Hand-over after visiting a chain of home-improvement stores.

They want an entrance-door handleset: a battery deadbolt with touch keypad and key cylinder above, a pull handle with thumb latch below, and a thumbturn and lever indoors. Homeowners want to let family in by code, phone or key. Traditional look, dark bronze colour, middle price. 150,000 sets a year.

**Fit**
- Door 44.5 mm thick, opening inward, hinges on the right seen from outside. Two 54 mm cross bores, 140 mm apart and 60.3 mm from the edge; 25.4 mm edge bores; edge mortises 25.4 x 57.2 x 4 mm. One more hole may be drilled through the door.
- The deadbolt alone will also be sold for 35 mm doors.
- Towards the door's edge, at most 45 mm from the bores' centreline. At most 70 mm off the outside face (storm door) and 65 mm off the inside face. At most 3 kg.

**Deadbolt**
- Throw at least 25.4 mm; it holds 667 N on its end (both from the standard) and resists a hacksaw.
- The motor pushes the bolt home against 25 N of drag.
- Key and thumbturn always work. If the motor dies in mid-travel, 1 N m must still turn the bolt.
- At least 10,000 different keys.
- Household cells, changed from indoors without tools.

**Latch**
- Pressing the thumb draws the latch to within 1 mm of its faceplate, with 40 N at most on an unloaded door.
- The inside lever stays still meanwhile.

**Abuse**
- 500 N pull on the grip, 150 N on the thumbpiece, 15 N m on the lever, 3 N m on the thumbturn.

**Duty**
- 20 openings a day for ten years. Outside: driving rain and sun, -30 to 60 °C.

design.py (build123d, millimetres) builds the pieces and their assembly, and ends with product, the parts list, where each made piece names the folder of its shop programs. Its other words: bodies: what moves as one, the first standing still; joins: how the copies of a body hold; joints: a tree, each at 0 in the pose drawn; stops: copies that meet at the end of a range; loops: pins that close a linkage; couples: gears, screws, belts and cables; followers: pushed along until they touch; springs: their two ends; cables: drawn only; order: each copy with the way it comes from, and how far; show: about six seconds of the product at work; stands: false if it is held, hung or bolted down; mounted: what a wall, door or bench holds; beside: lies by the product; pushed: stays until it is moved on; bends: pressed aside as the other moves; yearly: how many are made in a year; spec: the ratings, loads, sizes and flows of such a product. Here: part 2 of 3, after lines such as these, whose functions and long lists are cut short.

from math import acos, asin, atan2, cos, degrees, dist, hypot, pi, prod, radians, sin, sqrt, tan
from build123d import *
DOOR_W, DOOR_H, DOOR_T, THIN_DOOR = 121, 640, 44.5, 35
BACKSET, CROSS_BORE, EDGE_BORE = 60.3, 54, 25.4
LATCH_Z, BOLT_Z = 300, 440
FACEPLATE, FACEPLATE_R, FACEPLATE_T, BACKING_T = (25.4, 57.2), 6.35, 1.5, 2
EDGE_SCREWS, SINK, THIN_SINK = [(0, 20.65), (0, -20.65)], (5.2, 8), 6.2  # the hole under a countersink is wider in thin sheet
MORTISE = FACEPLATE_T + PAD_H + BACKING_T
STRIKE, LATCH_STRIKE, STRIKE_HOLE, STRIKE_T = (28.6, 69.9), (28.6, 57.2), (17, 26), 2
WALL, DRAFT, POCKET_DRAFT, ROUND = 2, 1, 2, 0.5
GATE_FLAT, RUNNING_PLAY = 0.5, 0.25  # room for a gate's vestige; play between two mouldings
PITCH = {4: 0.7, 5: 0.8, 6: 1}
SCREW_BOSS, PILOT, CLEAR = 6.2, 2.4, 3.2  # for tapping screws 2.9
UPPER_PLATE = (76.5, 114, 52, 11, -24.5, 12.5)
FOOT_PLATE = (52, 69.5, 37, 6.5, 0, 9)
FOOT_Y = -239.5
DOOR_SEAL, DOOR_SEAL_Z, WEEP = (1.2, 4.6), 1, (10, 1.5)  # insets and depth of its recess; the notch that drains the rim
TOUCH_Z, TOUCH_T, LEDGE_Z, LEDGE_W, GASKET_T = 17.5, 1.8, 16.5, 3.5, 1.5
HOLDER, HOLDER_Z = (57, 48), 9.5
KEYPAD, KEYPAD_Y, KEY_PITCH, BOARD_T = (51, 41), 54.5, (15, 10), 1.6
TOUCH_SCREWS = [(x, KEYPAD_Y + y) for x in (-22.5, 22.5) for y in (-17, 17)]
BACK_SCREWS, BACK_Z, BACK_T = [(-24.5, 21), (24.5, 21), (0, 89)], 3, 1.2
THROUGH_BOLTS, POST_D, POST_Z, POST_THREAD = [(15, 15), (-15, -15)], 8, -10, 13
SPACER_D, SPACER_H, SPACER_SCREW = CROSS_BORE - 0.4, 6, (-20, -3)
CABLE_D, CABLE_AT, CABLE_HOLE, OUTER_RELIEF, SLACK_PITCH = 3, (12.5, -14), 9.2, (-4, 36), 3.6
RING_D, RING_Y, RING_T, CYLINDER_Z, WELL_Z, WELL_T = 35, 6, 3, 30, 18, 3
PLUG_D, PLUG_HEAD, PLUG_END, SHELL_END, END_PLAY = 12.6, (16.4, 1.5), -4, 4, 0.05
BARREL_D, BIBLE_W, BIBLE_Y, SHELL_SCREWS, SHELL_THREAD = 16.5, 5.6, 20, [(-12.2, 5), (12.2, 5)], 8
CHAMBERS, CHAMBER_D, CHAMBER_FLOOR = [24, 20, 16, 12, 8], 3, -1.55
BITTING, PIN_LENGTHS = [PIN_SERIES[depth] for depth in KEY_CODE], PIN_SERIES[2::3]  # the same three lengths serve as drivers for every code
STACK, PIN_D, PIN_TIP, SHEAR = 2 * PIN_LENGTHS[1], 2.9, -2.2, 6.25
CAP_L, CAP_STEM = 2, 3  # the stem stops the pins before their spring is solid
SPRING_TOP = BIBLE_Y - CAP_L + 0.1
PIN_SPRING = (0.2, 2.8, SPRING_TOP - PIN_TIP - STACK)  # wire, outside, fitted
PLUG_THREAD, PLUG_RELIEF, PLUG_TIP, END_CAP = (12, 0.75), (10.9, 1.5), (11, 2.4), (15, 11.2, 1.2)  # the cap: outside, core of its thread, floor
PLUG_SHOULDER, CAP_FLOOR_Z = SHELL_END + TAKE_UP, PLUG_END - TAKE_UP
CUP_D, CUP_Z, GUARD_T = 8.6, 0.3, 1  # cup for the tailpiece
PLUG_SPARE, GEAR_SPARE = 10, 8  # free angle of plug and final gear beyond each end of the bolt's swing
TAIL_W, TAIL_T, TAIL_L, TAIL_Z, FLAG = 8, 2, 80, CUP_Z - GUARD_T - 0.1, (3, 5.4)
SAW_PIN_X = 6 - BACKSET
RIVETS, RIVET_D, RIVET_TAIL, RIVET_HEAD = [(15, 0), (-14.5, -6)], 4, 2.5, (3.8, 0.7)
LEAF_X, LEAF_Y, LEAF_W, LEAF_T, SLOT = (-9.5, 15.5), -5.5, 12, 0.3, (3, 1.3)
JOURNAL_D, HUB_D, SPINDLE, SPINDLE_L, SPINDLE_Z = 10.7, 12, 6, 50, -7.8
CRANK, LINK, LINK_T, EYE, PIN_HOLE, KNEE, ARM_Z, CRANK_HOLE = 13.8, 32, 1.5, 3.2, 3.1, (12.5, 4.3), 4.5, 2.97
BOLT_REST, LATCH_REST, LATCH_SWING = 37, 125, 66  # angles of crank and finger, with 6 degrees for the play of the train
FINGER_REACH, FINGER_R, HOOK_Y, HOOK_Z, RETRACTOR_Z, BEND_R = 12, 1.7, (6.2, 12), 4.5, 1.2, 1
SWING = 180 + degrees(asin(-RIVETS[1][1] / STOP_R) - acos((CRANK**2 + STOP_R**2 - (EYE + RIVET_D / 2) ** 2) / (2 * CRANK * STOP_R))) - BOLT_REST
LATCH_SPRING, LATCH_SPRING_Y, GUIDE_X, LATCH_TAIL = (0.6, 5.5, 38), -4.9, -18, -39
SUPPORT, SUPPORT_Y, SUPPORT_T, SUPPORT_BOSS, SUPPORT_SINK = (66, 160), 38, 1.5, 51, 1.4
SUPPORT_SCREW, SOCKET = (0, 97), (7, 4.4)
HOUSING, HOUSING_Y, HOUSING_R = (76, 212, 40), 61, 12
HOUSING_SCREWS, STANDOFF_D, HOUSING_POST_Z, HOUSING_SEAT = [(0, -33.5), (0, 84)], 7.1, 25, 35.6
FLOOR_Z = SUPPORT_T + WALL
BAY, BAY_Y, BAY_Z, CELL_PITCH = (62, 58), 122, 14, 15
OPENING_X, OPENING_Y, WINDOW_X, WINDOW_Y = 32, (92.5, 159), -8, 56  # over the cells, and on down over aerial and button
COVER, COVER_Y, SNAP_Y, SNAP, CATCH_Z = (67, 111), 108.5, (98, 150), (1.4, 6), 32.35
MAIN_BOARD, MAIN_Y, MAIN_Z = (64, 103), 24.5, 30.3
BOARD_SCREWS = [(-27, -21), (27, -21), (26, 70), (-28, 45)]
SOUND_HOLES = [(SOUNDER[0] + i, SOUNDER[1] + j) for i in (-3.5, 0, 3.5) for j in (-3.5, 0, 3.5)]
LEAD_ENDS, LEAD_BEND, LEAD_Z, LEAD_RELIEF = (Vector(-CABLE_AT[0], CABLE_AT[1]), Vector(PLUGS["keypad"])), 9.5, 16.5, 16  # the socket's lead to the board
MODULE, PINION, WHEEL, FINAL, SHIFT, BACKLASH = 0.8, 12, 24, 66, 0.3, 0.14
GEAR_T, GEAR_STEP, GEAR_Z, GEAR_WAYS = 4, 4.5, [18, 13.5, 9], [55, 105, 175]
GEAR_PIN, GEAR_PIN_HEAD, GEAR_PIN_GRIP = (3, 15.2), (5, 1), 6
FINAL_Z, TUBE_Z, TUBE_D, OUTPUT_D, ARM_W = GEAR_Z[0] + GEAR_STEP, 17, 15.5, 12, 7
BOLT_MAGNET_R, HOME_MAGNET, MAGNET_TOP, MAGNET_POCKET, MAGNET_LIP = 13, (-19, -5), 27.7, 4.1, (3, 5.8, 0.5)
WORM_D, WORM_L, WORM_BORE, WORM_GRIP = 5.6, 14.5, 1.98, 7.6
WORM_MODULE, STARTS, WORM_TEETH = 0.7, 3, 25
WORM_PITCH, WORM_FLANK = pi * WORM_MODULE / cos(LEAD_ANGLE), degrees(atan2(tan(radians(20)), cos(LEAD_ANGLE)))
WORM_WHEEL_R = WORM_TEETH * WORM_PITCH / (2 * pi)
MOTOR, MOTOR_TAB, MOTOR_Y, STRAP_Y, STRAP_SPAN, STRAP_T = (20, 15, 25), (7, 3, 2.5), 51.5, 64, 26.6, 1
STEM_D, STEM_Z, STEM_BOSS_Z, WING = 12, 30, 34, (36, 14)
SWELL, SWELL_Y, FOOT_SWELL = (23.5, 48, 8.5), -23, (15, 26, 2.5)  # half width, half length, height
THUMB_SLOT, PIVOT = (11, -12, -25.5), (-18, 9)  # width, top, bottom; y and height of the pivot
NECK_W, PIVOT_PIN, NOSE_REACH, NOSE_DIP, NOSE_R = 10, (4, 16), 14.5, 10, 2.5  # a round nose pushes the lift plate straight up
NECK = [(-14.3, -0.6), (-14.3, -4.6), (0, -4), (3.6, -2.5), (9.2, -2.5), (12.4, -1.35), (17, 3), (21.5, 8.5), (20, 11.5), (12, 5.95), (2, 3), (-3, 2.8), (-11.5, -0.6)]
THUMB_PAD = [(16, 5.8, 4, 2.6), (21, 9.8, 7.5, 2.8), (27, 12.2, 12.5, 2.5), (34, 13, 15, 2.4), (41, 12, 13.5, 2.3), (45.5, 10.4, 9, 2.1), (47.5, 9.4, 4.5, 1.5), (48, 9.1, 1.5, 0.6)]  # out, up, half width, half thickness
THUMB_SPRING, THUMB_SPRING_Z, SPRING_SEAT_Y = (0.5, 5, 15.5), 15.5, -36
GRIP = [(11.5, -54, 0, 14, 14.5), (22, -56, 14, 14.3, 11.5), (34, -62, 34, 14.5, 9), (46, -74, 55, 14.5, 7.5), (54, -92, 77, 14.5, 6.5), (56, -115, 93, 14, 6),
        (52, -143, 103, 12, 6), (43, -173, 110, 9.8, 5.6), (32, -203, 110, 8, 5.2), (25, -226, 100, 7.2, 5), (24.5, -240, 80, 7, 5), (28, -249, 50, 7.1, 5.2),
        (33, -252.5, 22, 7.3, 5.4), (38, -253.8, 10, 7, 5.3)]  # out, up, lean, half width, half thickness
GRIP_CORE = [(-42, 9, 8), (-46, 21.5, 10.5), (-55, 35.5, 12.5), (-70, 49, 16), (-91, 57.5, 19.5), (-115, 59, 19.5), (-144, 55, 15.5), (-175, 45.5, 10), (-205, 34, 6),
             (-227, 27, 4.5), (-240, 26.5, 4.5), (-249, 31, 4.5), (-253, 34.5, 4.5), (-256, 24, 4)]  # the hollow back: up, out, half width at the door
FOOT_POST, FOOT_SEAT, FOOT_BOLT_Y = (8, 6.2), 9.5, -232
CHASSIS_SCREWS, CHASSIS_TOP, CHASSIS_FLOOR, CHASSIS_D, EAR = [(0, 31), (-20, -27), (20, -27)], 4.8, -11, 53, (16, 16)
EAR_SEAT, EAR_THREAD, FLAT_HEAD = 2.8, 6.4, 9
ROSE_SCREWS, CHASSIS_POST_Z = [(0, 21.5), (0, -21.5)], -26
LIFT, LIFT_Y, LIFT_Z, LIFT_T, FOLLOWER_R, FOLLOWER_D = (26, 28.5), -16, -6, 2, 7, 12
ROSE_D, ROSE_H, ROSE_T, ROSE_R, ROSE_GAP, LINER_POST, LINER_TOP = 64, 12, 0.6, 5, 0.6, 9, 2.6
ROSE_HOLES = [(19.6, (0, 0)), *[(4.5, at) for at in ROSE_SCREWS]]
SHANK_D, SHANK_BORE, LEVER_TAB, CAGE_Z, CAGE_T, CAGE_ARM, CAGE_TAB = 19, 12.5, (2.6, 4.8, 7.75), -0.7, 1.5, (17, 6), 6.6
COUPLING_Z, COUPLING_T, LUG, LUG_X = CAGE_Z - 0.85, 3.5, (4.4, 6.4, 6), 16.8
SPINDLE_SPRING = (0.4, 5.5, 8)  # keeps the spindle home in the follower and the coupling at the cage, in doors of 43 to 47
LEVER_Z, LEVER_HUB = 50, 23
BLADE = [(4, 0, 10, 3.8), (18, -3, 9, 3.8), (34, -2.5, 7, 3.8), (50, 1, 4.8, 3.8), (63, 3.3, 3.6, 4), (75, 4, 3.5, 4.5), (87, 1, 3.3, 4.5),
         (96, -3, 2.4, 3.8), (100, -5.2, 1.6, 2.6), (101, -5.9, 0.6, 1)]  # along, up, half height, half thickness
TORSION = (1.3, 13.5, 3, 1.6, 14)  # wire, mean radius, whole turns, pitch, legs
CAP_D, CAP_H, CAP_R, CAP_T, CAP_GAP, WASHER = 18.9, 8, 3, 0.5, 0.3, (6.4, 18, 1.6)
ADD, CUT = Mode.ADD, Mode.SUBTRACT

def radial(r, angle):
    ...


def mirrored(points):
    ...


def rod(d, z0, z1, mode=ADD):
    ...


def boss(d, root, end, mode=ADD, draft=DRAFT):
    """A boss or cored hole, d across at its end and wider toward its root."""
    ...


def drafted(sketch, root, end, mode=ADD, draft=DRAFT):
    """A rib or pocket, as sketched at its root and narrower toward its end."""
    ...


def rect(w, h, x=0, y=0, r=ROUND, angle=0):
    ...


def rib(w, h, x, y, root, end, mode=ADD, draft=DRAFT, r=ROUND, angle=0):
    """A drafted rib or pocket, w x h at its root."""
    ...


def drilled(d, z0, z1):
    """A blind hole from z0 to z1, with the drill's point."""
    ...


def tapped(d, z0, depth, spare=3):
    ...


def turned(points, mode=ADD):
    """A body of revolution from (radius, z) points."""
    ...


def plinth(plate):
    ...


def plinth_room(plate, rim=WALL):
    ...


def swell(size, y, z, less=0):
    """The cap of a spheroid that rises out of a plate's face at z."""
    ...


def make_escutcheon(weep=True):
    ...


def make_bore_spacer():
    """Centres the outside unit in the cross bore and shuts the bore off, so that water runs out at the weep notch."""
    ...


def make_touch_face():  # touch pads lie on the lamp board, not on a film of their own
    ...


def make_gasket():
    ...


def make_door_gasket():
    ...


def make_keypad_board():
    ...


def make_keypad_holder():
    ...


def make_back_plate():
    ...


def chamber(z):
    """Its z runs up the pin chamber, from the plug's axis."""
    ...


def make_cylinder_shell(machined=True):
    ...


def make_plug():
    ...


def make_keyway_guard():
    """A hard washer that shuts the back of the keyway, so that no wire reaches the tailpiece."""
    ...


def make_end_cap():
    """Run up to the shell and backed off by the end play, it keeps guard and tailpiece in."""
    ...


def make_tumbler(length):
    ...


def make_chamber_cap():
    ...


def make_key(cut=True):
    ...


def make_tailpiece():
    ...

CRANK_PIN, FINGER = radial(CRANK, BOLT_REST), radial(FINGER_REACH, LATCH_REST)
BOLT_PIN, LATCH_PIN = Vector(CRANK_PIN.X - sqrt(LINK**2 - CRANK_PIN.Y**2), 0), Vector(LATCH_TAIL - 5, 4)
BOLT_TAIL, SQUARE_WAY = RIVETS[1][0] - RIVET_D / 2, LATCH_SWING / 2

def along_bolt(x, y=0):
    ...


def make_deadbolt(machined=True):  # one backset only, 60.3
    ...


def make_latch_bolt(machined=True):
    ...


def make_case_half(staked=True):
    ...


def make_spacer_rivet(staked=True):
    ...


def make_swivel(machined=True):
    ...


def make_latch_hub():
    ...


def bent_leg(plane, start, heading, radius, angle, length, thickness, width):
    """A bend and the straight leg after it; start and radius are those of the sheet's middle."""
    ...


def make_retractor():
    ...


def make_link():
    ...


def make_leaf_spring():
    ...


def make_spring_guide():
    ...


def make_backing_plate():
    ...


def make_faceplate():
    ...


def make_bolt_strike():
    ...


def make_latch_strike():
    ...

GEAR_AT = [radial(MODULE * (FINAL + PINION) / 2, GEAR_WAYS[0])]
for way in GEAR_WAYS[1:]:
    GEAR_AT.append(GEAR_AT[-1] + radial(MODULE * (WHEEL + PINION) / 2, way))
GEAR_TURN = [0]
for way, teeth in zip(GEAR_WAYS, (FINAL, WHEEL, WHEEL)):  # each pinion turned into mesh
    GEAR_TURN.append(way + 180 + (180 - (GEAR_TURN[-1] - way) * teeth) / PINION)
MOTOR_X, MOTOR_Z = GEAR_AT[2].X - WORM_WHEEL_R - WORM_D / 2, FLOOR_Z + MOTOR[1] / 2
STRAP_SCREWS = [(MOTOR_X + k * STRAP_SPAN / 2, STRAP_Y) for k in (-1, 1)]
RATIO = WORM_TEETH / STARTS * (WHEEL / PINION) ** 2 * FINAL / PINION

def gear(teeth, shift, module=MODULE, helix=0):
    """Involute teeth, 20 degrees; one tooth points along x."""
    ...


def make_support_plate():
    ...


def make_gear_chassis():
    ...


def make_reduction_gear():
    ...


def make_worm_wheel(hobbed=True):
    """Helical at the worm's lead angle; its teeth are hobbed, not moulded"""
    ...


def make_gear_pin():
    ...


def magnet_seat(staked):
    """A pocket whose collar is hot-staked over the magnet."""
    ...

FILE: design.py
def make_final_gear(staked=True):
    web, rim = FINAL_Z + WALL, MODULE * FINAL / 2 - 3.6
    with BuildPart() as p:
        extrude(Pos(0, 0, FINAL_Z) * gear(FINAL, -SHIFT), GEAR_T, dir=(0, 0, 1))
        boss(2 * rim, FINAL_Z + GEAR_T, web, CUT)
        boss(TUBE_D + 4, FINAL_Z, TUBE_Z)
        boss(TUBE_D + RUNNING_PLAY, TUBE_Z, web, CUT, 0.6)
        for side, angle in ((1, 90), (-1, 90 - SWING - 2 * GEAR_SPARE)):  # two ribs leave the hub its whole swing; the locking one lies at its arm
            rib(13.5, WALL, 16.2, side * (ARM_W + WALL + 0.02) / 2, web, MAGNET_TOP, angle=angle)
        with Locations(HOME_MAGNET):
            boss(7.6, web, MAGNET_TOP)
            magnet_seat(staked)
    return p.part


def make_output_hub(staked=True):
    low = FINAL_Z + WALL + 0.2
    with BuildPart() as p:
        boss(OUTPUT_D - RUNNING_PLAY, low, TUBE_Z - 3.5, draft=0.6)
        rod(TUBE_D + 2.4, low, MAGNET_TOP)
        extrude(Pos(0, 0, low) * rect(ARM_W, 18, 0, 9, 1.5), MAGNET_TOP - low)
        rod(OUTPUT_D, MAGNET_TOP, STEM_Z - 0.3)
        rib(TAIL_T + 0.5, TAIL_W + 0.5, 0, 0, TUBE_Z - 3.5, STEM_Z - 0.3, CUT, 0.55, 0.2)
        with Locations((0, BOLT_MAGNET_R)):
            magnet_seat(staked)
    return p.part


WORM_TIP, WORM_ROOT, WORM_FLAT, WORM_START = WORM_D / 2 + WORM_MODULE, WORM_D / 2 - 1.25 * WORM_MODULE, 0.65, -1.5


def make_worm():
    flank = (WORM_TIP + 0.1 - WORM_ROOT) * tan(radians(WORM_FLANK))
    with BuildSketch(Plane.XZ) as groove:
        Polygon((WORM_ROOT, -WORM_FLAT / 2), (WORM_TIP + 0.1, -WORM_FLAT / 2 - flank), (WORM_TIP + 0.1, WORM_FLAT / 2 + flank), (WORM_ROOT, WORM_FLAT / 2), align=None)
    one_turn = Solid.sweep(groove.sketch.face(), Edge.make_helix(STARTS * WORM_PITCH, STARTS * WORM_PITCH, WORM_ROOT), is_frenet=True)
    with BuildPart() as p:
        rod(2 * WORM_TIP, 0, WORM_L)
        for k in range(1 - STARTS, 8):
            add(Pos(0, 0, WORM_START + k * WORM_PITCH) * one_turn, mode=CUT)
        drilled(WORM_BORE - 0.08, 0, WORM_GRIP + 0.6)
        rod(WORM_BORE, 0, WORM_GRIP, CUT)
    return p.part


def make_motor_strap():
    with BuildPart() as p:
        with BuildSketch():
            SlotCenterToCenter(STRAP_SPAN, 8)
            with GridLocations(STRAP_SPAN, 0, 2, 1):
                Circle(CLEAR / 2, mode=CUT)
        extrude(amount=STRAP_T)
    return p.part


def make_main_board():
    with BuildPart() as p:
        with BuildSketch():
            add(rect(*MAIN_BOARD, 0, MAIN_Y, 4))
            Circle(STEM_D / 2 + 1, mode=CUT)
            with Locations(*mirrored(BOARD_SCREWS)):
                Circle(CLEAR / 2, mode=CUT)
        extrude(amount=BOARD_T)
    return p.part


def barb(x):
    """A lead-in of 25 degrees and a return of 45, on an arm whose face is at x."""
    with BuildPart() as p:
        with BuildSketch(Plane.XZ.shift_origin((x, 0, CATCH_Z))):
            Polygon((-0.3, -2), (0.55, -0.4), (-0.3, 0.45), align=None)
        extrude(amount=SNAP[1] / 2 - 0.5, both=True)
    return p.part


def make_housing():
    w, h, top = HOUSING
    with BuildPart() as p:
        drafted(rect(w, h, 0, HOUSING_Y, HOUSING_R), 0.3, top)
        fillet(p.edges().group_by(Axis.Z)[-1], 3.5)
        drafted(rect(w - 2 * WALL, h - 2 * WALL, 0, HOUSING_Y, HOUSING_R - WALL), 0.3, top - WALL, CUT)
        fillet(p.edges().filter_by_position(Axis.Z, top - WALL - 0.1, top - WALL + 0.1), 1.5)
        boss(STEM_D + 7, top - WALL, STEM_BOSS_Z)
        boss(STEM_D + 0.3, top, STEM_BOSS_Z, CUT, 0.6)
        with Locations(*HOUSING_SCREWS):
            boss(11.5, top - WALL, HOUSING_SEAT - WALL)
            boss(STANDOFF_D + 2.5, HOUSING_SEAT - WALL, HOUSING_POST_Z)
            boss(8.5, top, HOUSING_SEAT, CUT)
            boss(4.5, HOUSING_POST_Z, HOUSING_SEAT, CUT)
        with Locations(*[(k * (OPENING_X + 2), y) for k in (-1, 1) for y in SNAP_Y]):  # catches for the cover
            rib(4, SNAP[1] + 3, 0, 0, top - WALL, CATCH_Z)
        with Locations(*SOUND_HOLES):
            rod(1.8, top - WALL, top, CUT)
        with BuildSketch(Plane.XY.offset(top)) as opening:
            Polygon((OPENING_X, OPENING_Y[1]), (-OPENING_X, OPENING_Y[1]), (-OPENING_X, WINDOW_Y), (WINDOW_X, WINDOW_Y), (WINDOW_X, OPENING_Y[0]), (OPENING_X, OPENING_Y[0]), align=None)
            fillet(opening.vertices(), 1)
        extrude(amount=-WALL, mode=CUT)
    return p.part


def make_battery_cover():
    """It snaps on; a fingernail goes under its top edge."""
    top, x = HOUSING[2], OPENING_X - 0.1
    with BuildPart() as p:
        extrude(Pos(0, 0, top) * rect(*COVER, 0, COVER_Y, 6), WALL)
        chamfer(p.edges().group_by(Axis.Z)[-1], 1)
        rib(BAY[0] - 6, 1.4, 0, OPENING_Y[1] - 0.85, top, top - 3)
        rib(WINDOW_X + OPENING_X - 4, 1.4, (WINDOW_X - OPENING_X) / 2, WINDOW_Y + 0.85, top, top - 3)
        for y in (-14, 14):  # ribs that keep the cells down
            rib(BAY[0] - 6, 1.4, 0, BAY_Y + y, top, BAY_Z + 16)
        with Locations(*[Pos(0, y) * Rot(0, 0, turn) for y in SNAP_Y for turn in (0, 180)]):
            rib(*SNAP, x - SNAP[0] / 2, 0, top, CATCH_Z - 2, r=0.2)
            add(barb(x))
    return p.part


def make_thumbturn():
    base = HOUSING[2] + 0.1
    with BuildPart() as p:
        rod(24, base, base + 3)
        chamfer(p.edges().group_by(Axis.Z)[-1], 1.5)
        loft([oval((0, 0, z), (0, 0, 1), (0, 1, 0), a, b) for z, a, b in ((base, WING[0] / 2, 3.8), (base + WING[1], WING[0] / 2 - 2, 2.4))])
        fillet(p.edges().group_by(Axis.Z)[-1], 0.3)
        boss(STEM_D - 0.1, base, STEM_Z, draft=0.6)
        rib(TAIL_T + 0.45, TAIL_W + 0.45, 0, 0, STEM_Z, TAIL_L - TAIL_Z - THIN_DOOR + 0.5, CUT, 0.6, 0.2)  # deep enough for the thinnest door
    return p.part


# ---- Handleset

def oval(origin, way, across, wide, thick):
    """An elliptical section square to way; wide lies along across."""
    plane = Plane(origin, x_dir=across, z_dir=way)
    points = [plane.from_local_coords((wide * cos(k * pi / 6), thick * sin(k * pi / 6))) for k in range(12)]
    return Face(Wire([Edge.make_spline(points, periodic=True, parameters=list(range(13)))]))


def evened(rows, count):
    """Rows at even steps, on smooth curves through the given ones."""
    steps = [dist(a, b) for a, b in zip(rows, rows[1:])]
    rates = [[(v - u) / h for u, v in zip(a, b)] for a, b, h in zip(rows, rows[1:], steps)]
    slopes = [rates[0], *([2 * p * q / (p + q) if p * q > 0 else 0 for p, q in zip(a, b)] for a, b in zip(rates, rates[1:])), rates[-1]]
    for i in range(count):
        s, k = i * sum(steps) / (count - 1), 0
        while k < len(steps) - 1 and s > steps[k]:
            s, k = s - steps[k], k + 1
        t, h = s / steps[k], steps[k]
        yield [a + (b - a) * t * t * (3 - 2 * t) + h * t * (1 - t) * (p * (1 - t) - q * t) for a, b, p, q in zip(rows[k], rows[k + 1], slopes[k], slopes[k + 1])]


def socket(y, seat, wide, long):
    """The recess that a root of the grip stands in."""
    loft([oval((0, y, seat + z), (0, 0, 1), (0, 1, 0), long + more, wide + more) for z, more in ((0, 0.2), (10, 0.9))], mode=CUT)

def make_upper_plate(machined=True):
    face, (slot_w, slot_top, slot_bottom), (pivot_y, pivot_z) = UPPER_PLATE[5], THUMB_SLOT, PIVOT
    seat, root_y, _, wide, long = GRIP[0]
    crown, spring_r = face + SWELL[2] - WALL, THUMB_SPRING[1] / 2 + 0.2
    with BuildPart() as p:
        plinth(UPPER_PLATE)
        add(swell(SWELL, SWELL_Y, face))
        with BuildPart(mode=CUT):  # the hollow, round its bosses and ribs
            add(swell(SWELL, SWELL_Y, face, WALL))
            plinth_room(UPPER_PLATE)
            with Locations((0, root_y)):
                boss(2 * long + 2 * WALL, crown, seat - WALL, CUT)
            with Locations(*CHASSIS_SCREWS):
                boss(8, crown, EAR_SEAT, CUT)
            for k in (-1, 1):  # cradles for the pivot, and ribs before the lift plate
                rib(3.5, 10.5, k * (NECK_W / 2 + 2.3), pivot_y, crown, CHASSIS_TOP + 0.4, CUT)
                rib(2.6, 16, k * (LIFT[0] / 2 - 2), -2, crown, 0, CUT)
        for k in (-1, 1):
            rib(1.8, 15.2, k * (LIFT[0] / 2 - 2), -2, 0, LIFT_Z + LIFT_T + 0.35)
        with Locations((0, root_y)):
            boss(14, face - WALL, seat - 3)
            rod(6.6, seat - 3, seat, CUT)
        socket(root_y, seat, wide, long)
        extrude(Plane.YZ * Pos(pivot_y, pivot_z - 2) * rect(4.1, 8.1, r=2), NECK_W, both=True, mode=CUT)
        rib(2 * spring_r + 3.4, 11, 0, SPRING_SEAT_Y + 3.5, crown, THUMB_SPRING_Z - 2.5)
        rib(2 * spring_r + 0.2, 12, 0, SPRING_SEAT_Y + 5.95, THUMB_SPRING_Z - 2.5, THUMB_SPRING_Z + spring_r, CUT)
        extrude(Pos(0, 0, crown - 1.5) * rect(slot_w, slot_top - slot_bottom, 0, (slot_top + slot_bottom) / 2), 4, mode=CUT)
        if machined:
            with Locations(*CHASSIS_SCREWS):
                tapped(4, EAR_SEAT, EAR_THREAD, 2)
    return p.part


def make_foot_plate():
    face, y = FOOT_PLATE[5], FOOT_BOLT_Y - FOOT_Y
    with BuildPart() as p:
        plinth(FOOT_PLATE)
        add(swell(FOOT_SWELL, 0, face))
        with BuildPart(mode=CUT):
            add(swell(FOOT_SWELL, 0, face, WALL))
            with Locations((0, y)):
                boss(2 * FOOT_POST[0] + 3, face + 1, FOOT_SEAT - WALL, CUT)
            plinth_room(FOOT_PLATE)
        with Locations((0, y)):
            boss(11, FOOT_SEAT - 1, 0)
            boss(6.6, 0, face + FOOT_SWELL[2], CUT)
        socket(y, FOOT_SEAT, FOOT_POST[1], FOOT_POST[0])
    return p.part


GRIP_HOLES = [(GRIP[0][0], GRIP[0][1], 15), (FOOT_SEAT, FOOT_BOLT_Y, 12.5)]  # seat, y, depth of M6


def foot_post():
    wide, long = FOOT_POST[1], FOOT_POST[0]
    return Solid.make_loft([oval((x, FOOT_BOLT_Y, 0), (1, 0, 0), (0, 0, 1), wide + more, long + more).wire() for x, more in ((FOOT_SEAT, 0), (30, 0.4))])


def grip_core():
    with BuildPart() as p:
        loft([oval((0, y, 0), (0, -1, 0), (1, 0, 0), x, wide) for y, x, wide in evened(GRIP_CORE, 28)])
        with Locations(along_bolt(0, GRIP[0][1])):
            boss(10, 45, 0, CUT)
        add(foot_post(), mode=CUT)
    return p.part


def make_grip():
    """x points away from the door, y up."""
    with BuildPart() as p:
        loft([oval((x, y, 0), radial(1, -lean), (0, 0, 1), wide, thick) for x, y, lean, wide, thick in evened(GRIP, 32)])
        fillet(p.faces().filter_by(GeomType.PLANE).sort_by(Axis.Y)[0].edges(), 3.5)
        add(grip_core(), mode=CUT)
        fillet(p.edges().filter_by(lambda edge: 180 < edge.length < 200), 1)  # the rims that the fingers pull on
        add(foot_post().split(Plane.YZ.offset(23.5), Keep.BOTTOM))
        for seat, y, depth in GRIP_HOLES:
            with Locations(along_bolt(0, y)):
                tapped(6, seat, depth)
    return p.part


NOSE = radial(NOSE_REACH, 180 + NOSE_DIP)


def make_thumbpiece():
    """About its pivot; x points away from the door, y up."""
    with BuildPart() as p:
        with BuildSketch() as side:
            Polygon(*NECK, align=None)
            Circle(4.5)
            with Locations(NOSE):
                Circle(NOSE_R)
        for k in (1, -1):
            drafted(side.sketch, 0, k * NECK_W / 2)
        loft([oval((x, y, 0), (1, 0, 0), (0, 0, 1), wide, thick) for x, y, wide, thick in evened(THUMB_PAD, 20)])
        for k in (1, -1):
            boss(4.1, k * NECK_W / 2, 0, CUT, 0.6)
    return p.part


def make_handle_chassis():
    back, (pivot_y, pivot_z) = CHASSIS_FLOOR - WALL, PIVOT
    with BuildPart() as p:
        boss(CHASSIS_D - 0.6, CHASSIS_TOP, back)
        for at in map(Vector, CHASSIS_SCREWS):  # the ears lie on the door and take the pull of the rose screws
            rib(*EAR, at.length - 2, 0, CHASSIS_TOP, 0, r=5, angle=degrees(atan2(at.Y, at.X)))
        boss(CHASSIS_D - 0.6 - 2 * WALL, CHASSIS_TOP, CHASSIS_FLOOR, CUT)
        for k in (-1, 1):  # ledges and rails for the lift plate, keepers for the pivot pin
            rib(3.6, 26, k * (LIFT[0] / 2 + 0.2), -1, CHASSIS_FLOOR, LIFT_Z - 0.1)
            rib(2.2, 25, k * (LIFT[0] / 2 + 1.3), -1, CHASSIS_FLOOR, LIFT_Z + LIFT_T + 0.5)
            rib(5, 3.4, k * (PIVOT_PIN[1] / 2 + 0.2), pivot_y - 0.3, CHASSIS_FLOOR, pivot_z - 2.05)
            rib(2.4, 3.2, k * (PIVOT_PIN[1] / 2 + 1.3), pivot_y - 0.3, CHASSIS_FLOOR, pivot_z + 1)
        rib(4, 1.7, 0, -CHASSIS_D / 2 + 1.3, CHASSIS_TOP, THUMB_SPRING_Z - 3)
        rod(FOLLOWER_D + 0.25, back, CHASSIS_FLOOR, CUT)
        with Locations(*CHASSIS_SCREWS):
            boss(8.3, CHASSIS_TOP, EAR_SEAT, CUT)
            rod(4.4, 0, EAR_SEAT, CUT)
            boss(4.4, 0, (FLAT_HEAD + 0.2 - 4.4) / 2, CUT, 45)
        with Locations(*ROSE_SCREWS):
            boss(8, back, CHASSIS_POST_Z)
            rod(4, CHASSIS_POST_Z, CHASSIS_FLOOR, CUT)
    return p.part


FOLLOWER_PIN = radial(FOLLOWER_R, 180 + LATCH_SWING / 2)


def make_lift_plate():
    with BuildPart() as p:
        with BuildSketch():
            add(rect(*LIFT, 0, LIFT_Y + LIFT[1] / 2, 1.5))
            add(rect(NECK_W, 6, 0, PIVOT[0] + NOSE.Y + NOSE_R + 3.02, 1))  # the tongue that stands on the thumbpiece's nose
            add(rect(19, 15, 0, FOLLOWER_PIN.Y + 5.48, 1), mode=CUT)  # its sill lifts the follower's pin
        extrude(amount=LIFT_T)
    return p.part


def follower_outline():
    with BuildSketch() as s:
        Circle(FOLLOWER_R + 0.6)
        with Locations(FOLLOWER_PIN):
            Circle(3.6)
    return s.sketch


def spindle_socket():
    return rect(SPINDLE + 0.1, SPINDLE + 0.1, r=0.3, angle=SQUARE_WAY)


def make_follower():
    low, high = CHASSIS_FLOOR + 0.1, LIFT_Z - 0.2
    with BuildPart() as p:
        extrude(Pos(0, 0, low) * follower_outline(), high - low)
        rod(FOLLOWER_D, CHASSIS_FLOOR - WALL, low)
        with Locations(FOLLOWER_PIN):
            rod(4, high, LIFT_Z + LIFT_T - 0.1)
        extrude(Pos(0, 0, SPINDLE_Z) * spindle_socket(), -20, mode=CUT)
    return p.part


def make_spindle():
    with BuildPart() as p:
        extrude(rect(SPINDLE, SPINDLE), SPINDLE_L)
    return p.part


def cup(d, high, corner, less=0, mode=ADD):
    """A round-cornered drum standing on z = 0, or the room inside one."""
    with BuildPart() as p:
        rod(d - 2 * less, 0, high - less)
        fillet(p.edges().group_by(Axis.Z)[-1], corner - less)
    add(p.part, mode=mode)


def make_rose():
    with BuildPart() as p:
        cup(ROSE_D, ROSE_H - ROSE_GAP, ROSE_R)
        cup(ROSE_D, ROSE_H - ROSE_GAP, ROSE_R, ROSE_T, CUT)
        for d, at in ROSE_HOLES:
            with Locations(at):
                rod(d, 0, ROSE_H, CUT)
    return p.part


def make_rose_liner():
    top, d = ROSE_H - ROSE_T, ROSE_D - 2 * ROSE_T - 0.8
    ceiling = top - LINER_TOP
    with BuildPart() as p:
        boss(d, 0, top)
        fillet(p.edges().group_by(Axis.Z)[-1], ROSE_R - 0.5)
        boss(d - 2 * WALL, 0, ceiling, CUT)
        fillet(p.edges().filter_by_position(Axis.Z, ceiling - 0.1, ceiling + 0.1), ROSE_R - 2.5)
        for k in (1, -1):
            rib(3, 6, 0, k * (d / 2 - 4), ceiling + 0.2, 1)
        boss(SHANK_D + 4, ceiling, CAGE_Z + CAGE_T + 0.2)
        boss(SHANK_D + 0.1, top, CAGE_Z + CAGE_T + 0.2, CUT, 0.6)
        with Locations(*ROSE_SCREWS):
            boss(LINER_POST, ceiling, CAGE_Z - 0.3)
            boss(4.4, CAGE_Z - 0.3, top, CUT, 0.6)
    return p.part


CAGE_WAY = -LATCH_SWING / 2


def make_lever(staked=True):
    (thick, wide, at), top, shoulder = LEVER_TAB, LEVER_Z + 6, CAGE_Z + CAGE_T
    head = (thick + 0.8, wide + 1, 0.8)
    with BuildPart() as p:
        boss(LEVER_HUB - 2, LEVER_Z, ROSE_H + 0.1, draft=1.5)
        boss(LEVER_HUB - 0.3, LEVER_Z, top, draft=1.5)
        fillet(p.edges().group_by(Axis.Z)[-1], 4)
        loft([oval((-x, y, LEVER_Z), (-1, 0, 0), (0, 0, 1), thick, high) for x, y, high, thick in evened(BLADE, 30)])
        boss(SHANK_D - 0.25, ROSE_H + 0.1, shoulder, draft=0.6)
        boss(SHANK_BORE - 1.5, shoulder, top - 3, CUT)
        spare = 0 if staked else prod(head) / (thick * wide)
        for angle in range(0, 360, 90):
            rib(thick, wide, at, 0, shoulder, CAGE_Z - spare, angle=CAGE_WAY + angle)
            if staked:
                extrude(Pos(0, 0, CAGE_Z) * rect(*head[:2], at + 0.4, angle=CAGE_WAY + angle), -head[2])
    return p.part


def cage_outline(arm):
    reach = ROSE_SCREWS[0][1]
    wing = 90 - LATCH_SWING / 2 - degrees(asin((LINER_POST / 2 + 0.05) / reach))
    with BuildSketch() as s:
        Circle(reach + 1.5)
        Polygon((0, 0), radial(60, 180 - wing), (-60, 0), radial(60, 180 + wing), align=None, mode=Mode.INTERSECT)
        Circle(TORSION[1] + TORSION[0] / 2)
        Rectangle(arm, CAGE_ARM[1], align=(Align.MIN, Align.CENTER))
        Circle(SHANK_BORE / 2 + 0.1, mode=CUT)
        for angle in (0, 90):
            add(rect(LEVER_TAB[1] + 0.1, 2 * LEVER_TAB[2] + LEVER_TAB[0] + 0.1, angle=angle), mode=CUT)
    return s.sketch


def make_cage():
    """Its wing stops on the liner's posts; its arm carries the spring and drives the coupling."""
    x, wide = CAGE_ARM
    with BuildPart() as p:
        extrude(cage_outline(x - BEND_R), CAGE_T)
        bent_leg(Plane.XZ, (x - BEND_R, CAGE_T / 2), (1, 0), BEND_R + CAGE_T / 2, 90, CAGE_TAB, CAGE_T, wide)
    return p.part


def torsion_ends():
    """The angles at which the legs leave the coil, to lie on the liner's post and on the cage's tab."""
    wire, r = TORSION[:2]
    corner = Vector(CAGE_ARM[0], CAGE_ARM[1] / 2)
    fixed = -90 + degrees(acos((r + wire / 2 + LINER_POST / 2 + 0.05) / ROSE_SCREWS[0][1]))
    return fixed, CAGE_WAY + degrees(atan2(corner.Y, corner.X) - acos((r + wire / 2) / corner.length))


def make_lever_spring():
    wire, r, turns, pitch, leg = TORSION
    fixed, moving = torsion_ends()
    with BuildPart() as p:
        with BuildLine() as path:
            coil = Helix(pitch, pitch * (turns + (moving - fixed) / 360), r, mode=Mode.PRIVATE)
            add([coil.trim(k / 6, (k + 1) / 6) for k in range(6)])
            way = radial(1, 90 + moving - fixed)
            first = Spline((r, -leg), coil @ 0, tangents=[(0, 1), coil % 0])
            Spline(coil @ 1, coil @ 1 + way * leg, tangents=[coil % 1, way])
        with BuildSketch(Plane(first @ 0, z_dir=first % 0)):
            Circle(wire / 2)
        sweep(path=path.wire())
    return p.part


def make_coupling():
    """The cage's arm pushes its lug; the thumb runs the lug ahead."""
    top, lug = COUPLING_Z, Vector(LUG_X, (CAGE_ARM[1] + LUG[1]) / 2 + 0.05)
    floor = SPINDLE_L - SPINDLE_Z + SPINDLE_SPRING[2] - DOOR_T
    with BuildPart() as p:
        boss(SHANK_D, top - COUPLING_T, top)
        rib(22.5, 9.5, 11.25, 0, top - COUPLING_T, top, r=2, angle=CAGE_WAY + degrees(atan2(lug.Y, lug.X)))
        rib(*LUG[:2], lug.X, lug.Y, top, top + LUG[2], r=1, angle=CAGE_WAY)
        boss(SHANK_BORE - 0.8, top, floor + WALL, draft=0.6)
        rib(SPINDLE + 0.55, SPINDLE + 0.55, 0, 0, top - COUPLING_T, floor, CUT, 0.55, angle=-SQUARE_WAY)
    return p.part


def make_foot_washer():
    """Its teeth bite into the cap."""
    bore, outside, thick = WASHER
    with BuildPart() as p:
        with BuildSketch():
            Circle(outside / 2)
            Circle(bore / 2, mode=CUT)
            with PolarLocations(outside / 2 + 2, 8):
                Circle(3, mode=CUT)
        extrude(amount=thick)
    return p.part


def make_bolt_cap():
    with BuildPart() as p:
        cup(CAP_D, CAP_H, CAP_R)
        cup(CAP_D, CAP_H, CAP_R, CAP_T, CUT)
    return p.part


# ---- Springs, standard parts and the door

def make_tube(inside, outside, length):
    with BuildPart() as p:
        rod(outside, 0, length)
        rod(inside, 0, length, CUT)
    return p.part


def make_coil(wire, outside, fitted):
    return make_tube(outside - 2 * wire, outside, fitted)


def make_dowel(d, length):
    with BuildPart() as p:
        rod(d, 0, length)
        chamfer(p.edges().filter_by(GeomType.CIRCLE), 0.2)
    return p.part


def cross_recess(d, top):
    for angle in (0, 90):
        extrude(Pos(0, 0, top) * rect(0.9 * d, 0.22 * d, r=0.1, angle=angle), -0.4 * d, mode=CUT)


def make_pan_screw(d, length, head_d, head_h):
    with BuildPart() as p:
        cup(head_d, head_h, 0.5 * head_h)
        rod(d, -length, 0)
        cross_recess(d, head_h)
    return p.part


def make_hex_bolt(length):
    with BuildPart() as p:
        with BuildSketch():
            RegularPolygon(5, 6, major_radius=False)
        extrude(amount=4)
        rod(6, -length, 0)
    return p.part


def make_wood_screw():
    with BuildPart() as p:
        turned([(0, 0), (4, 0), (2, -2), (2, -15.2), (0.15, -20), (0, -20)])
        cross_recess(4, 0)
    return p.part


def make_flat_screw(d, length):
    with BuildPart() as p:
        turned([(0, 0), (FLAT_HEAD / 2, 0), (d / 2, (d - FLAT_HEAD) / 2), (d / 2, -length), (0, -length)])
        with BuildSketch():
            RegularPolygon(1.25, 6, major_radius=False)
        extrude(amount=-1.5, mode=CUT)
    return p.part


def make_keypad_socket():
    """Its mouth looks out of the back of the inside unit, where the installer plugs the keypad in."""
    w, h = SOCKET
    with BuildPart() as p:
        extrude(Pos(0, 0, -4) * rect(w, h), 9)
        extrude(rect(w + 2, h + 2), -1)
        extrude(Pos(0, 0, -4) * rect(w - 1.2, h - 1.2), 4, mode=CUT)
    return p.part


def make_push_on_ring():
    """For a 12 mm shaft; its coned teeth bite into the stem."""
    with BuildPart() as p:
        turned([(12.5, 0), (8, 0), (5.85, -1.4), (5.85, -1.7), (8, -0.3), (12.5, -0.3)])
    return p.part


def make_motor():
    w, t, long = MOTOR
    with BuildPart() as p:
        rod(w, -long, 0)
        Box(w, t, 2 * long, mode=Mode.INTERSECT)
        rod(10, -long - 2, -long)
        with Locations(*[(x, MOTOR_TAB[1], -long) for x in (-MOTOR_TAB[0], MOTOR_TAB[0])]):
            Box(1.6, 0.4, 2 * MOTOR_TAB[2])
        rod(6, 0, 1.6)
        rod(2.05, -10, 1.6, CUT)
    return p.part


def make_cell():
    with BuildPart() as p:
        turned([(0, 0), (6.75, 0), (7.15, 0.5), (7.15, 48.6), (6.75, 49.1), (2.55, 49.1), (2.55, 50.3), (0, 50.3)])
    return p.part


def make_cell_holder():
    """For four IEC LR6 cells."""
    with BuildPart() as p:
        extrude(rect(*BAY, r=1), 15)
        extrude(Pos(0, 0, 1.5) * rect(BAY[0] - 2, BAY[1] - 3), 15, mode=CUT)
        for y in (-1, 1):
            with Locations(*[Plane(((k - 1.5) * CELL_PITCH, 0, 8.65), z_dir=(0, y, 0)) for k in range(4)]):
                rod(6, 25.15, BAY[1] / 2 - 1)
    return p.part


def outdoors(z):
    return Location(Plane.XZ.shift_origin((0, 0, z)))


def indoors(z):
    return Location(Plane((0, DOOR_T, z), x_dir=(-1, 0, 0), z_dir=(0, 1, 0)))


def door_edge(z):
    return Location(Plane((-BACKSET, DOOR_T / 2, z), x_dir=(0, -1, 0), z_dir=(-1, 0, 0)))


def make_door():
    with BuildPart() as p:
        with Locations((-BACKSET, 0, 0)):
            Box(DOOR_W, DOOR_T, DOOR_H, align=Align.MIN)
        for z in (LATCH_Z, BOLT_Z):
            with Locations(outdoors(z)):
                rod(CROSS_BORE, -DOOR_T, 0, CUT)
            with Locations(door_edge(z)):
                rod(EDGE_BORE, -BACKSET, 0, CUT)
                with Locations(*EDGE_SCREWS):
                    rod(2.8, -22, 0, CUT)
            extrude(door_edge(z) * rect(FACEPLATE[0] + 0.2, FACEPLATE[1] + 0.2, r=FACEPLATE_R), -MORTISE, mode=CUT)
        with Locations(indoors(BOLT_Z) * Pos(SUPPORT_SCREW)):
            rod(2.8, -21, 0, CUT)
        with Locations(outdoors(LATCH_Z + FOOT_BOLT_Y)):
            rod(8, -DOOR_T, 0, CUT)
    return p.part


if __name__ == "__main__":
    front, handle, back, rose, foot = outdoors(BOLT_Z), outdoors(LATCH_Z), indoors(BOLT_Z), indoors(LATCH_Z), indoors(LATCH_Z + FOOT_BOLT_Y)
    bolt, latch = front * Pos(0, 0, -DOOR_T / 2), handle * Pos(0, 0, -DOOR_T / 2)
    edges, flip, side_on = [door_edge(BOLT_Z), door_edge(LATCH_Z)], Rot(180, 0, 0), Rot(0, -90, 0)
    motor = back * Pos(MOTOR_X, MOTOR_Y, MOTOR_Z) * Rot(90, 0, 0)
    tooth = WORM_WHEEL_R * radians(180 - GEAR_TURN[3])
    worm_turn = 360 * (MOTOR_Y - GEAR_AT[2].Y - tooth - 9.5 + WORM_GRIP - WORM_START) / -(STARTS * WORM_PITCH)
    stacks = [front * chamber(z) for z in CHAMBERS]
    tumblers, (short, middle, long) = {n: make_tumbler(n) for n in PIN_LENGTHS}, PIN_LENGTHS
    key_pins = [(n, at * Pos(0, 0, PIN_TIP)) for n, at in zip(BITTING, stacks)]

    drivers = [(round(STACK - n, 2), at * Pos(0, 0, PIN_TIP + STACK) * flip) for n, at in zip(BITTING, stacks)]
    gears = [back * Pos(at) * Pos(0, 0, z) * Rot(0, 0, turn) for at, z, turn in zip(GEAR_AT, GEAR_Z, GEAR_TURN[1:])]
    case_half, rivet, reduction = make_case_half(), make_spacer_rivet(), make_reduction_gear()
    screw, small_screw = make_pan_screw(2.9, 8, 5.5, 2.4), make_pan_screw(2.2, 6.5, 4.2, 1.8)
    assembly = Compound(children=[
        make_door(),  # Door-1
        front * make_escutcheon(),  # Escutcheon-1
        front * Pos(0, 0, LEDGE_Z) * make_gasket(),  # Gasket-1
        front * Pos(0, 0, DOOR_SEAL_Z - GASKET_T) * make_door_gasket(),  # Door gasket-1
        front * make_bore_spacer(),  # Bore spacer-1
        front * make_touch_face(),  # Touch face-1
        front * Pos(0, KEYPAD_Y, TOUCH_Z) * Rot(0, 180, 0) * make_keypad_board(),  # Keypad board-1
        front * make_keypad_holder(),  # Keypad holder-1
        *[front * Pos(x, y, HOLDER_Z) * flip * small_screw for x, y in TOUCH_SCREWS],  # Small screw
        front * Pos(0, 0, BACK_Z) * make_back_plate(),  # Back plate-1
        *[front * Pos(x, y, BACK_Z) * flip * screw for x, y in BACK_SCREWS],  # Screw
        front * Pos(*SPACER_SCREW, -WALL) * flip * screw,  # Screw-4
        front * make_cylinder_shell(),  # Cylinder shell-1
        *[front * Pos(x, y, WELL_Z - WELL_T) * flip * make_pan_screw(4, 10, 8, 3.1) for x, y in SHELL_SCREWS],  # Cylinder screw
        front * make_plug(),  # Plug-1
        front * Pos(0, 0, CUP_Z - GUARD_T) * make_keyway_guard(),  # Keyway guard-1
        front * make_end_cap(),  # End cap-1
        *[at * tumblers[n] for n, at in key_pins + drivers if n == short],  # Short pin
        *[at * tumblers[n] for n, at in key_pins + drivers if n == middle],  # Middle pin
        *[at * tumblers[n] for n, at in key_pins + drivers if n == long],  # Long pin
        *[at * Pos(0, 0, SPRING_TOP - PIN_SPRING[2]) * make_coil(*PIN_SPRING) for at in stacks],  # Pin spring
        *[at * Pos(0, 0, SPRING_TOP - CAP_STEM) * make_chamber_cap() for at in stacks],  # Chamber cap
        front * Pos(0, 0, TAIL_Z) * Rot(0, 90, 0) * Pos(0, 0, -TAIL_T / 2) * make_tailpiece(),  # Tailpiece-1
        *[at * turn * case_half for at in (bolt, latch) for turn in (flip, Rot())],  # Case half
        *[at * Pos(xy) * rivet for at, xy in ((bolt, RIVETS[0]), (bolt, RIVETS[1]), (latch, RIVETS[0]))],  # Spacer rivet
        bolt * Rot(0, 0, BOLT_REST) * make_swivel(),  # Swivel-1
        bolt * Pos(CRANK_PIN) * Pos(0, 0, -4) * make_dowel(3, 8),  # Crank pin-1
        bolt * Pos(CRANK_PIN) * Rot(0, 0, 180 + degrees(asin(CRANK_PIN.Y / LINK))) * flip * Pos(0, 0, -LINK_T / 2) * make_link(),  # Link-1
        latch * make_latch_hub(),  # Latch hub-1
        latch * make_retractor(),  # Retractor-1
        *[at * Pos(pin) * Pos(0, 0, -6) * make_dowel(3, 12) for at, pin in ((bolt, BOLT_PIN), (latch, LATCH_PIN))],  # Wrist pin
        bolt * make_deadbolt(),  # Deadbolt-1
        bolt * along_bolt(SAW_PIN_X).location * make_dowel(6, 30),  # Saw pin-1
        bolt * Pos(0, LEAF_Y) * Rot(-90, 0, 0) * make_leaf_spring(),  # Leaf spring-1
        latch * make_latch_bolt(),  # Latch bolt-1
        latch * Pos(0, LEAF_Y) * Rot(-90, 0, 0) * make_spring_guide(),  # Spring guide-1
        latch * along_bolt(GUIDE_X - LATCH_SPRING[2], LATCH_SPRING_Y).location * make_coil(*LATCH_SPRING),  # Latch spring-1
        *[at * Pos(0, 0, -MORTISE) * make_backing_plate() for at in edges],  # Backing plate
        *[at * Pos(0, 0, -FACEPLATE_T) * make_faceplate() for at in edges],  # Faceplate
        *[at * Pos(xy) * make_wood_screw() for at in edges for xy in EDGE_SCREWS],  # Wood screw
        back * make_support_plate(),  # Support plate-1
        back * Pos(*SUPPORT_SCREW, SUPPORT_T) * make_wood_screw(),  # Wood screw-5
        *[back * Pos(at) * make_tube(4, STANDOFF_D, HOUSING_POST_Z) for at in HOUSING_SCREWS],  # Standoff
        *[back * Pos(x, y, SUPPORT_T - SUPPORT_SINK) * make_pan_screw(5, 45, 8.5, 3.3) for x, y in mirrored(THROUGH_BOLTS)],  # Through bolt
        back * make_gear_chassis(),  # Gear chassis-1
        back * Pos(-CABLE_AT[0], CABLE_AT[1], SUPPORT_T) * make_keypad_socket(),  # Keypad socket-1
        *[back * Pos(at) * Pos(0, 0, z - GEAR_PIN_GRIP) * make_gear_pin() for at, z in zip(GEAR_AT, GEAR_Z)],  # Gear pin
        *[at * reduction for at in gears[:2]],  # Reduction gear
        gears[2] * make_worm_wheel(),  # Worm wheel-1
        back * make_final_gear(),  # Final gear-1
        back * make_output_hub(),  # Output hub-1
        *[back * Pos(x, y, MAGNET_TOP - 2) * make_dowel(4, 2) for x, y in (HOME_MAGNET, (0, BOLT_MAGNET_R))],  # Magnet
        motor * make_motor(),  # Motor-1
        motor * Pos(0, 0, -10) * make_dowel(2, 19.5),  # Motor shaft-1
        motor * Pos(0, 0, 9.5 - WORM_GRIP) * Rot(0, 0, worm_turn) * make_worm(),  # Worm-1
        back * Pos(MOTOR_X, STRAP_Y, FLOOR_Z + MOTOR[1]) * make_motor_strap(),  # Motor strap-1
        *[back * Pos(x, y, FLOOR_Z + MOTOR[1] + STRAP_T) * screw for x, y in STRAP_SCREWS],  # Screw
        back * Pos(0, 0, MAIN_Z + BOARD_T) * Rot(0, 180, 0) * make_main_board(),  # Main board-1
        *[back * Pos(x, y, MAIN_Z + BOARD_T) * screw for x, y in BOARD_SCREWS],  # Screw
        back * Pos(0, BAY_Y, BAY_Z) * make_cell_holder(),  # Cell holder-1
        *[back * Pos((k - 1.5) * CELL_PITCH, BAY_Y, BAY_Z + 8.65) * Rot(90 + 180 * k, 0, 0) * Pos(0, 0, -25.15) * make_cell() for k in range(4)],  # Cell
        back * make_housing(),  # Housing-1
        back * make_thumbturn(),  # Thumbturn-1
        back * Pos(0, 0, STEM_BOSS_Z - 0.1) * make_push_on_ring(),  # Push-on ring-1
        *[back * Pos(x, y, HOUSING_SEAT) * make_pan_screw(4, 16, 8, 3.1) for x, y in HOUSING_SCREWS],  # Housing screw
        back * make_battery_cover(),  # Battery cover-1
        handle * make_upper_plate(),  # Upper plate-1
        handle * side_on * make_grip(),  # Grip-1
        handle * Pos(0, GRIP[0][1], GRIP[0][0] - 3) * flip * make_hex_bolt(16),  # Grip bolt-1
        handle * Pos(0, FOOT_Y) * make_foot_plate(),  # Foot plate-1
        handle * Pos(0, *PIVOT) * side_on * make_thumbpiece(),  # Thumbpiece-1
        handle * Pos(PIVOT_PIN[1] / 2, *PIVOT) * side_on * make_dowel(*PIVOT_PIN),  # Pivot pin-1
        handle * Pos(0, SPRING_SEAT_Y, THUMB_SPRING_Z) * Rot(-90, 0, 0) * make_coil(*THUMB_SPRING),  # Thumb spring-1
        handle * make_handle_chassis(),  # Handle chassis-1
        *[handle * Pos(x, y, 0.1) * flip * make_flat_screw(4, 8) for x, y in CHASSIS_SCREWS],  # Chassis screw
        handle * Pos(0, 0, LIFT_Z) * make_lift_plate(),  # Lift plate-1
        handle * make_follower(),  # Follower-1
        handle * Pos(0, 0, SPINDLE_Z - SPINDLE_L) * Rot(0, 0, SQUARE_WAY) * make_spindle(),  # Spindle-1
        handle * Pos(0, 0, SPINDLE_Z - SPINDLE_L - SPINDLE_SPRING[2]) * make_coil(*SPINDLE_SPRING),  # Spindle spring-1
        rose * make_rose_liner(),  # Rose liner-1
        rose * Pos(0, 0, ROSE_GAP) * make_rose(),  # Rose-1
        rose * make_lever(),  # Lever-1
        rose * Pos(0, 0, CAGE_Z) * Rot(0, 0, CAGE_WAY) * make_cage(),  # Cage-1
        rose * Pos(0, 0, 2.8) * Rot(0, 0, torsion_ends()[0]) * make_lever_spring(),  # Lever spring-1
        rose * make_coupling(),  # Coupling-1
        *[rose * Pos(x, y, ROSE_H) * make_pan_screw(4, 40, 8, 3.1) for x, y in ROSE_SCREWS],  # Rose screw
        foot * make_foot_washer(),  # Foot washer-1
        foot * Pos(0, 0, WASHER[2]) * make_hex_bolt(65),  # Foot bolt-1
        foot * Pos(0, 0, CAP_GAP) * make_bolt_cap(),  # Bolt cap-1
        Pos(0, 122, 0) * make_key(),  # Key-1
        Pos(-22, 172, 0) * make_bolt_strike(),  # Bolt strike-1
        Pos(30, 172, STRIKE_T) * Rot(0, 180, 0) * make_latch_strike(),  # Latch strike-1
    ])

BRONZE = "#38332f paint"  # the look of darkened copper or brass under tinted lacquer
MADE = {
    ("zinc", BRONZE): ["Escutcheon", "Cylinder shell", "Upper plate", "Foot plate", "Grip", "Thumbpiece", "Lever", "Housing", "Thumbturn"],
    ("zinc", "nickel"): ["Deadbolt", "Latch bolt"],
    ("zinc", "zinc"): ["Swivel", "Latch hub", "Handle chassis", "Rose liner", "Coupling"],
    ("steel DC01", "zinc steel"): ["Back plate", "Support plate", "Spring guide", "Retractor", "Motor strap", "Cage", "Foot washer"],
    ("steel DC01", BRONZE): ["Faceplate", "Bolt strike", "Latch strike"],
    ("structural steel S355", "zinc steel"): ["Case half"],
    ("steel C45", "zinc steel"): ["Backing plate", "Link", "Tailpiece", "Keyway guard", "Lift plate", "Spindle"],
    ("cold-heading steel C10C", "zinc steel"): ["Spacer rivet", "Gear pin"],
    ("sintered steel", "blackened steel"): ["Follower"],
    ("stainless steel 304", "stainless steel"): ["Pin spring", "Thumb spring"],
    ("spring steel", "zinc steel"): ["Leaf spring", "Latch spring", "Lever spring", "Spindle spring"],
    ("brass C360", BRONZE): ["Plug"],
    ("brass C360", "brass"): ["Short pin", "Middle pin", "Long pin", "Chamber cap", "End cap", "Worm"],
    ("brass C260", BRONZE): ["Rose", "Bolt cap"],
    ("brass C260", "brass"): ["Key"],
    ("acetal (POM)", "white plastic"): ["Reduction gear", "Worm wheel", "Final gear", "Output hub"],
    ("ABS", "black plastic"): ["Keypad holder", "Bore spacer", "Gear chassis"],
    ("ABS", "#38332f plastic"): ["Battery cover"],
    ("PC", "#5b3d33 plastic"): ["Touch face"],
    ("foam", "black foam"): ["Gasket", "Door gasket"],
    ("FR4", "green"): ["Keypad board", "Main board"],
}
BOUGHT = {
    "Screw": "TAPPING 2.9x8", "Small screw": "TAPPING 2.2x6.5", "Wood screw": "WOOD 4x20", "Cylinder screw": "ISO7045 M4x10", "Housing screw": "ISO7045 M4x16",
    "Rose screw": "ISO7045 M4x40", "Grip bolt": "ISO4017 M6x16", "Foot bolt": "ISO4017 M6x65", "Chassis screw": "ISO10642 M4x8", "Crank pin": "ISO2338 3x8",
    "Magnet": "MAGNET 4x2", "Cell": "CELL AA",
    "Standoff": "STANDOFF M4x25",
}
pieces = {name: {"folder": name.lower().replace(" ", "_"), "material": material, "finish": finish} for (material, finish), names in MADE.items() for name in names}
pieces |= {name: {"bought": size} for name, size in BOUGHT.items()} | {
    "Door": {"bought": "door section 121 x 44.5, bored", "material": "pine", "finish": "#cccdc8 paint"},  # the user's door, of one hand and backset
    "Through bolt": {"bought": "cheese head screw ISO 7048 M5 x 45", "material": "bolt steel 23MnB4", "finish": "zinc steel",
                     "threads": [{"male": True, "d": 5, "pitch": PITCH[5], "from": [0, 0, 0], "to": [0, 0, -45]}]},
    "Keypad socket": {"bought": "4-way panel socket, 1.25 pitch, 1 A, with lead", "material": "PA6", "finish": "white plastic"},
    "Saw pin": {"bought": "hardened dowel ISO 8734 6 x 30", "material": "bearing steel 100Cr6", "finish": "steel"},
    "Wrist pin": {"bought": "hardened dowel ISO 8734 3 x 12", "material": "bearing steel 100Cr6", "finish": "steel"},
    "Pivot pin": {"bought": "ISO2338 4x16", "material": "stainless steel 304", "finish": "stainless steel"},
    "Push-on ring": {"bought": "push-on retaining clip 12 x 25 x 0.3", "material": "spring steel", "finish": "blackened steel", "flexible": True},
    "Motor": {"bought": "DC motor size 130, 6 V 2 W", "finish": "zinc steel", "grams": 16},
    "Motor shaft": {"bought": "DC motor size 130, 6 V 2 W", "finish": "steel"},
    "Cell holder": {"bought": "battery holder 4 x AA in series, 6 V, with spring contacts and 150 mm leads", "material": "PP", "finish": "black plastic", "grams": 14},
}
for name in ("Case half", "Spacer rivet", "Lever", "Final gear", "Output hub"):
    pieces[name]["set"] = True
for name in ("Plug", "End cap"):
    pieces[name]["threads"] = [{"male": name == "Plug", "d": PLUG_THREAD[0], "pitch": PLUG_THREAD[1], "from": [0, 0, PLUG_END + PLUG_TIP[1]], "to": [0, 0, PLUG_SHOULDER - PLUG_RELIEF[1]]}]
for name in ("Leaf spring", "Lever spring"):
    pieces[name]["flexible"] = True

X, Y, Z = Vector(1, 0, 0), Vector(0, 1, 0), Vector(0, 0, 1)
KEY_PINS = ["Middle pin-1", "Short pin-1", "Long pin-1", "Short pin-2", "Middle pin-2"]
DRIVERS = ["Middle pin-3", "Long pin-2", "Short pin-3", "Long pin-3", "Middle pin-4"]
GEARS = ["Reduction gear-1", "Reduction gear-2", "Worm wheel-1"]
LOCK, HOME, UNLOCK = [RATIO * angle for angle in (SWING - 0.3, -GEAR_SPARE, 0.3 - SWING - 2 * GEAR_SPARE)]  # of the motor
LIFTS = [SHEAR - PIN_TIP - pin for pin in BITTING]


def outside(z, x=0, y=0, out=0):
    return Vector(x, -out, z + y)


def inside(z, x=0, y=0, out=0):
    return Vector(-x, DOOR_T + out, z + y)


def in_case(z, point):
    return Vector(point[0], DOOR_T / 2, z + point[1])


def copies(name, first, last):
    return [f"{name}-{k}" for k in range(first, last + 1)]


def joint(name, kind, on, at, axis, span=None, **more):
    return {"name": name, "type": kind, "on": on, "moves": name, "at": at, "axis": axis, **({"range": span} if span else {}), **more}


def put(names, way=None, travel=40, **more):
    return {"put": [names] if isinstance(names, str) else names, **({"from": way, "travel": travel} if way else {}), **more}


def group(name, *steps):
    return {"group": name, "steps": list(steps)}

def cable(d, colour, *points):
    ways = [(b - a).normalized() for a, b in zip([points[0], *points], [*points[1:], points[-1]])]
    return {"d": d, "finish": f"{colour} plastic", "through": [["frame", at, way] for at, way in zip(points, ways)]}


def keypad_lead():
    """Out of the socket's back, level under the final gear, and up into its plug."""
    start, end = LEAD_ENDS
    corners = [inside(BOLT_Z, at.X, at.Y, z) for at, z in ((start, SUPPORT_T + 5), (start, LEAD_Z), (end, LEAD_Z), (end, MAIN_Z))]
    path = FilletPolyline(*corners, radius=LEAD_BEND).wire()
    return {"d": CABLE_D, "finish": "black plastic", "through": [["frame", path @ (k / 16), path % (k / 16)] for k in range(17)]}
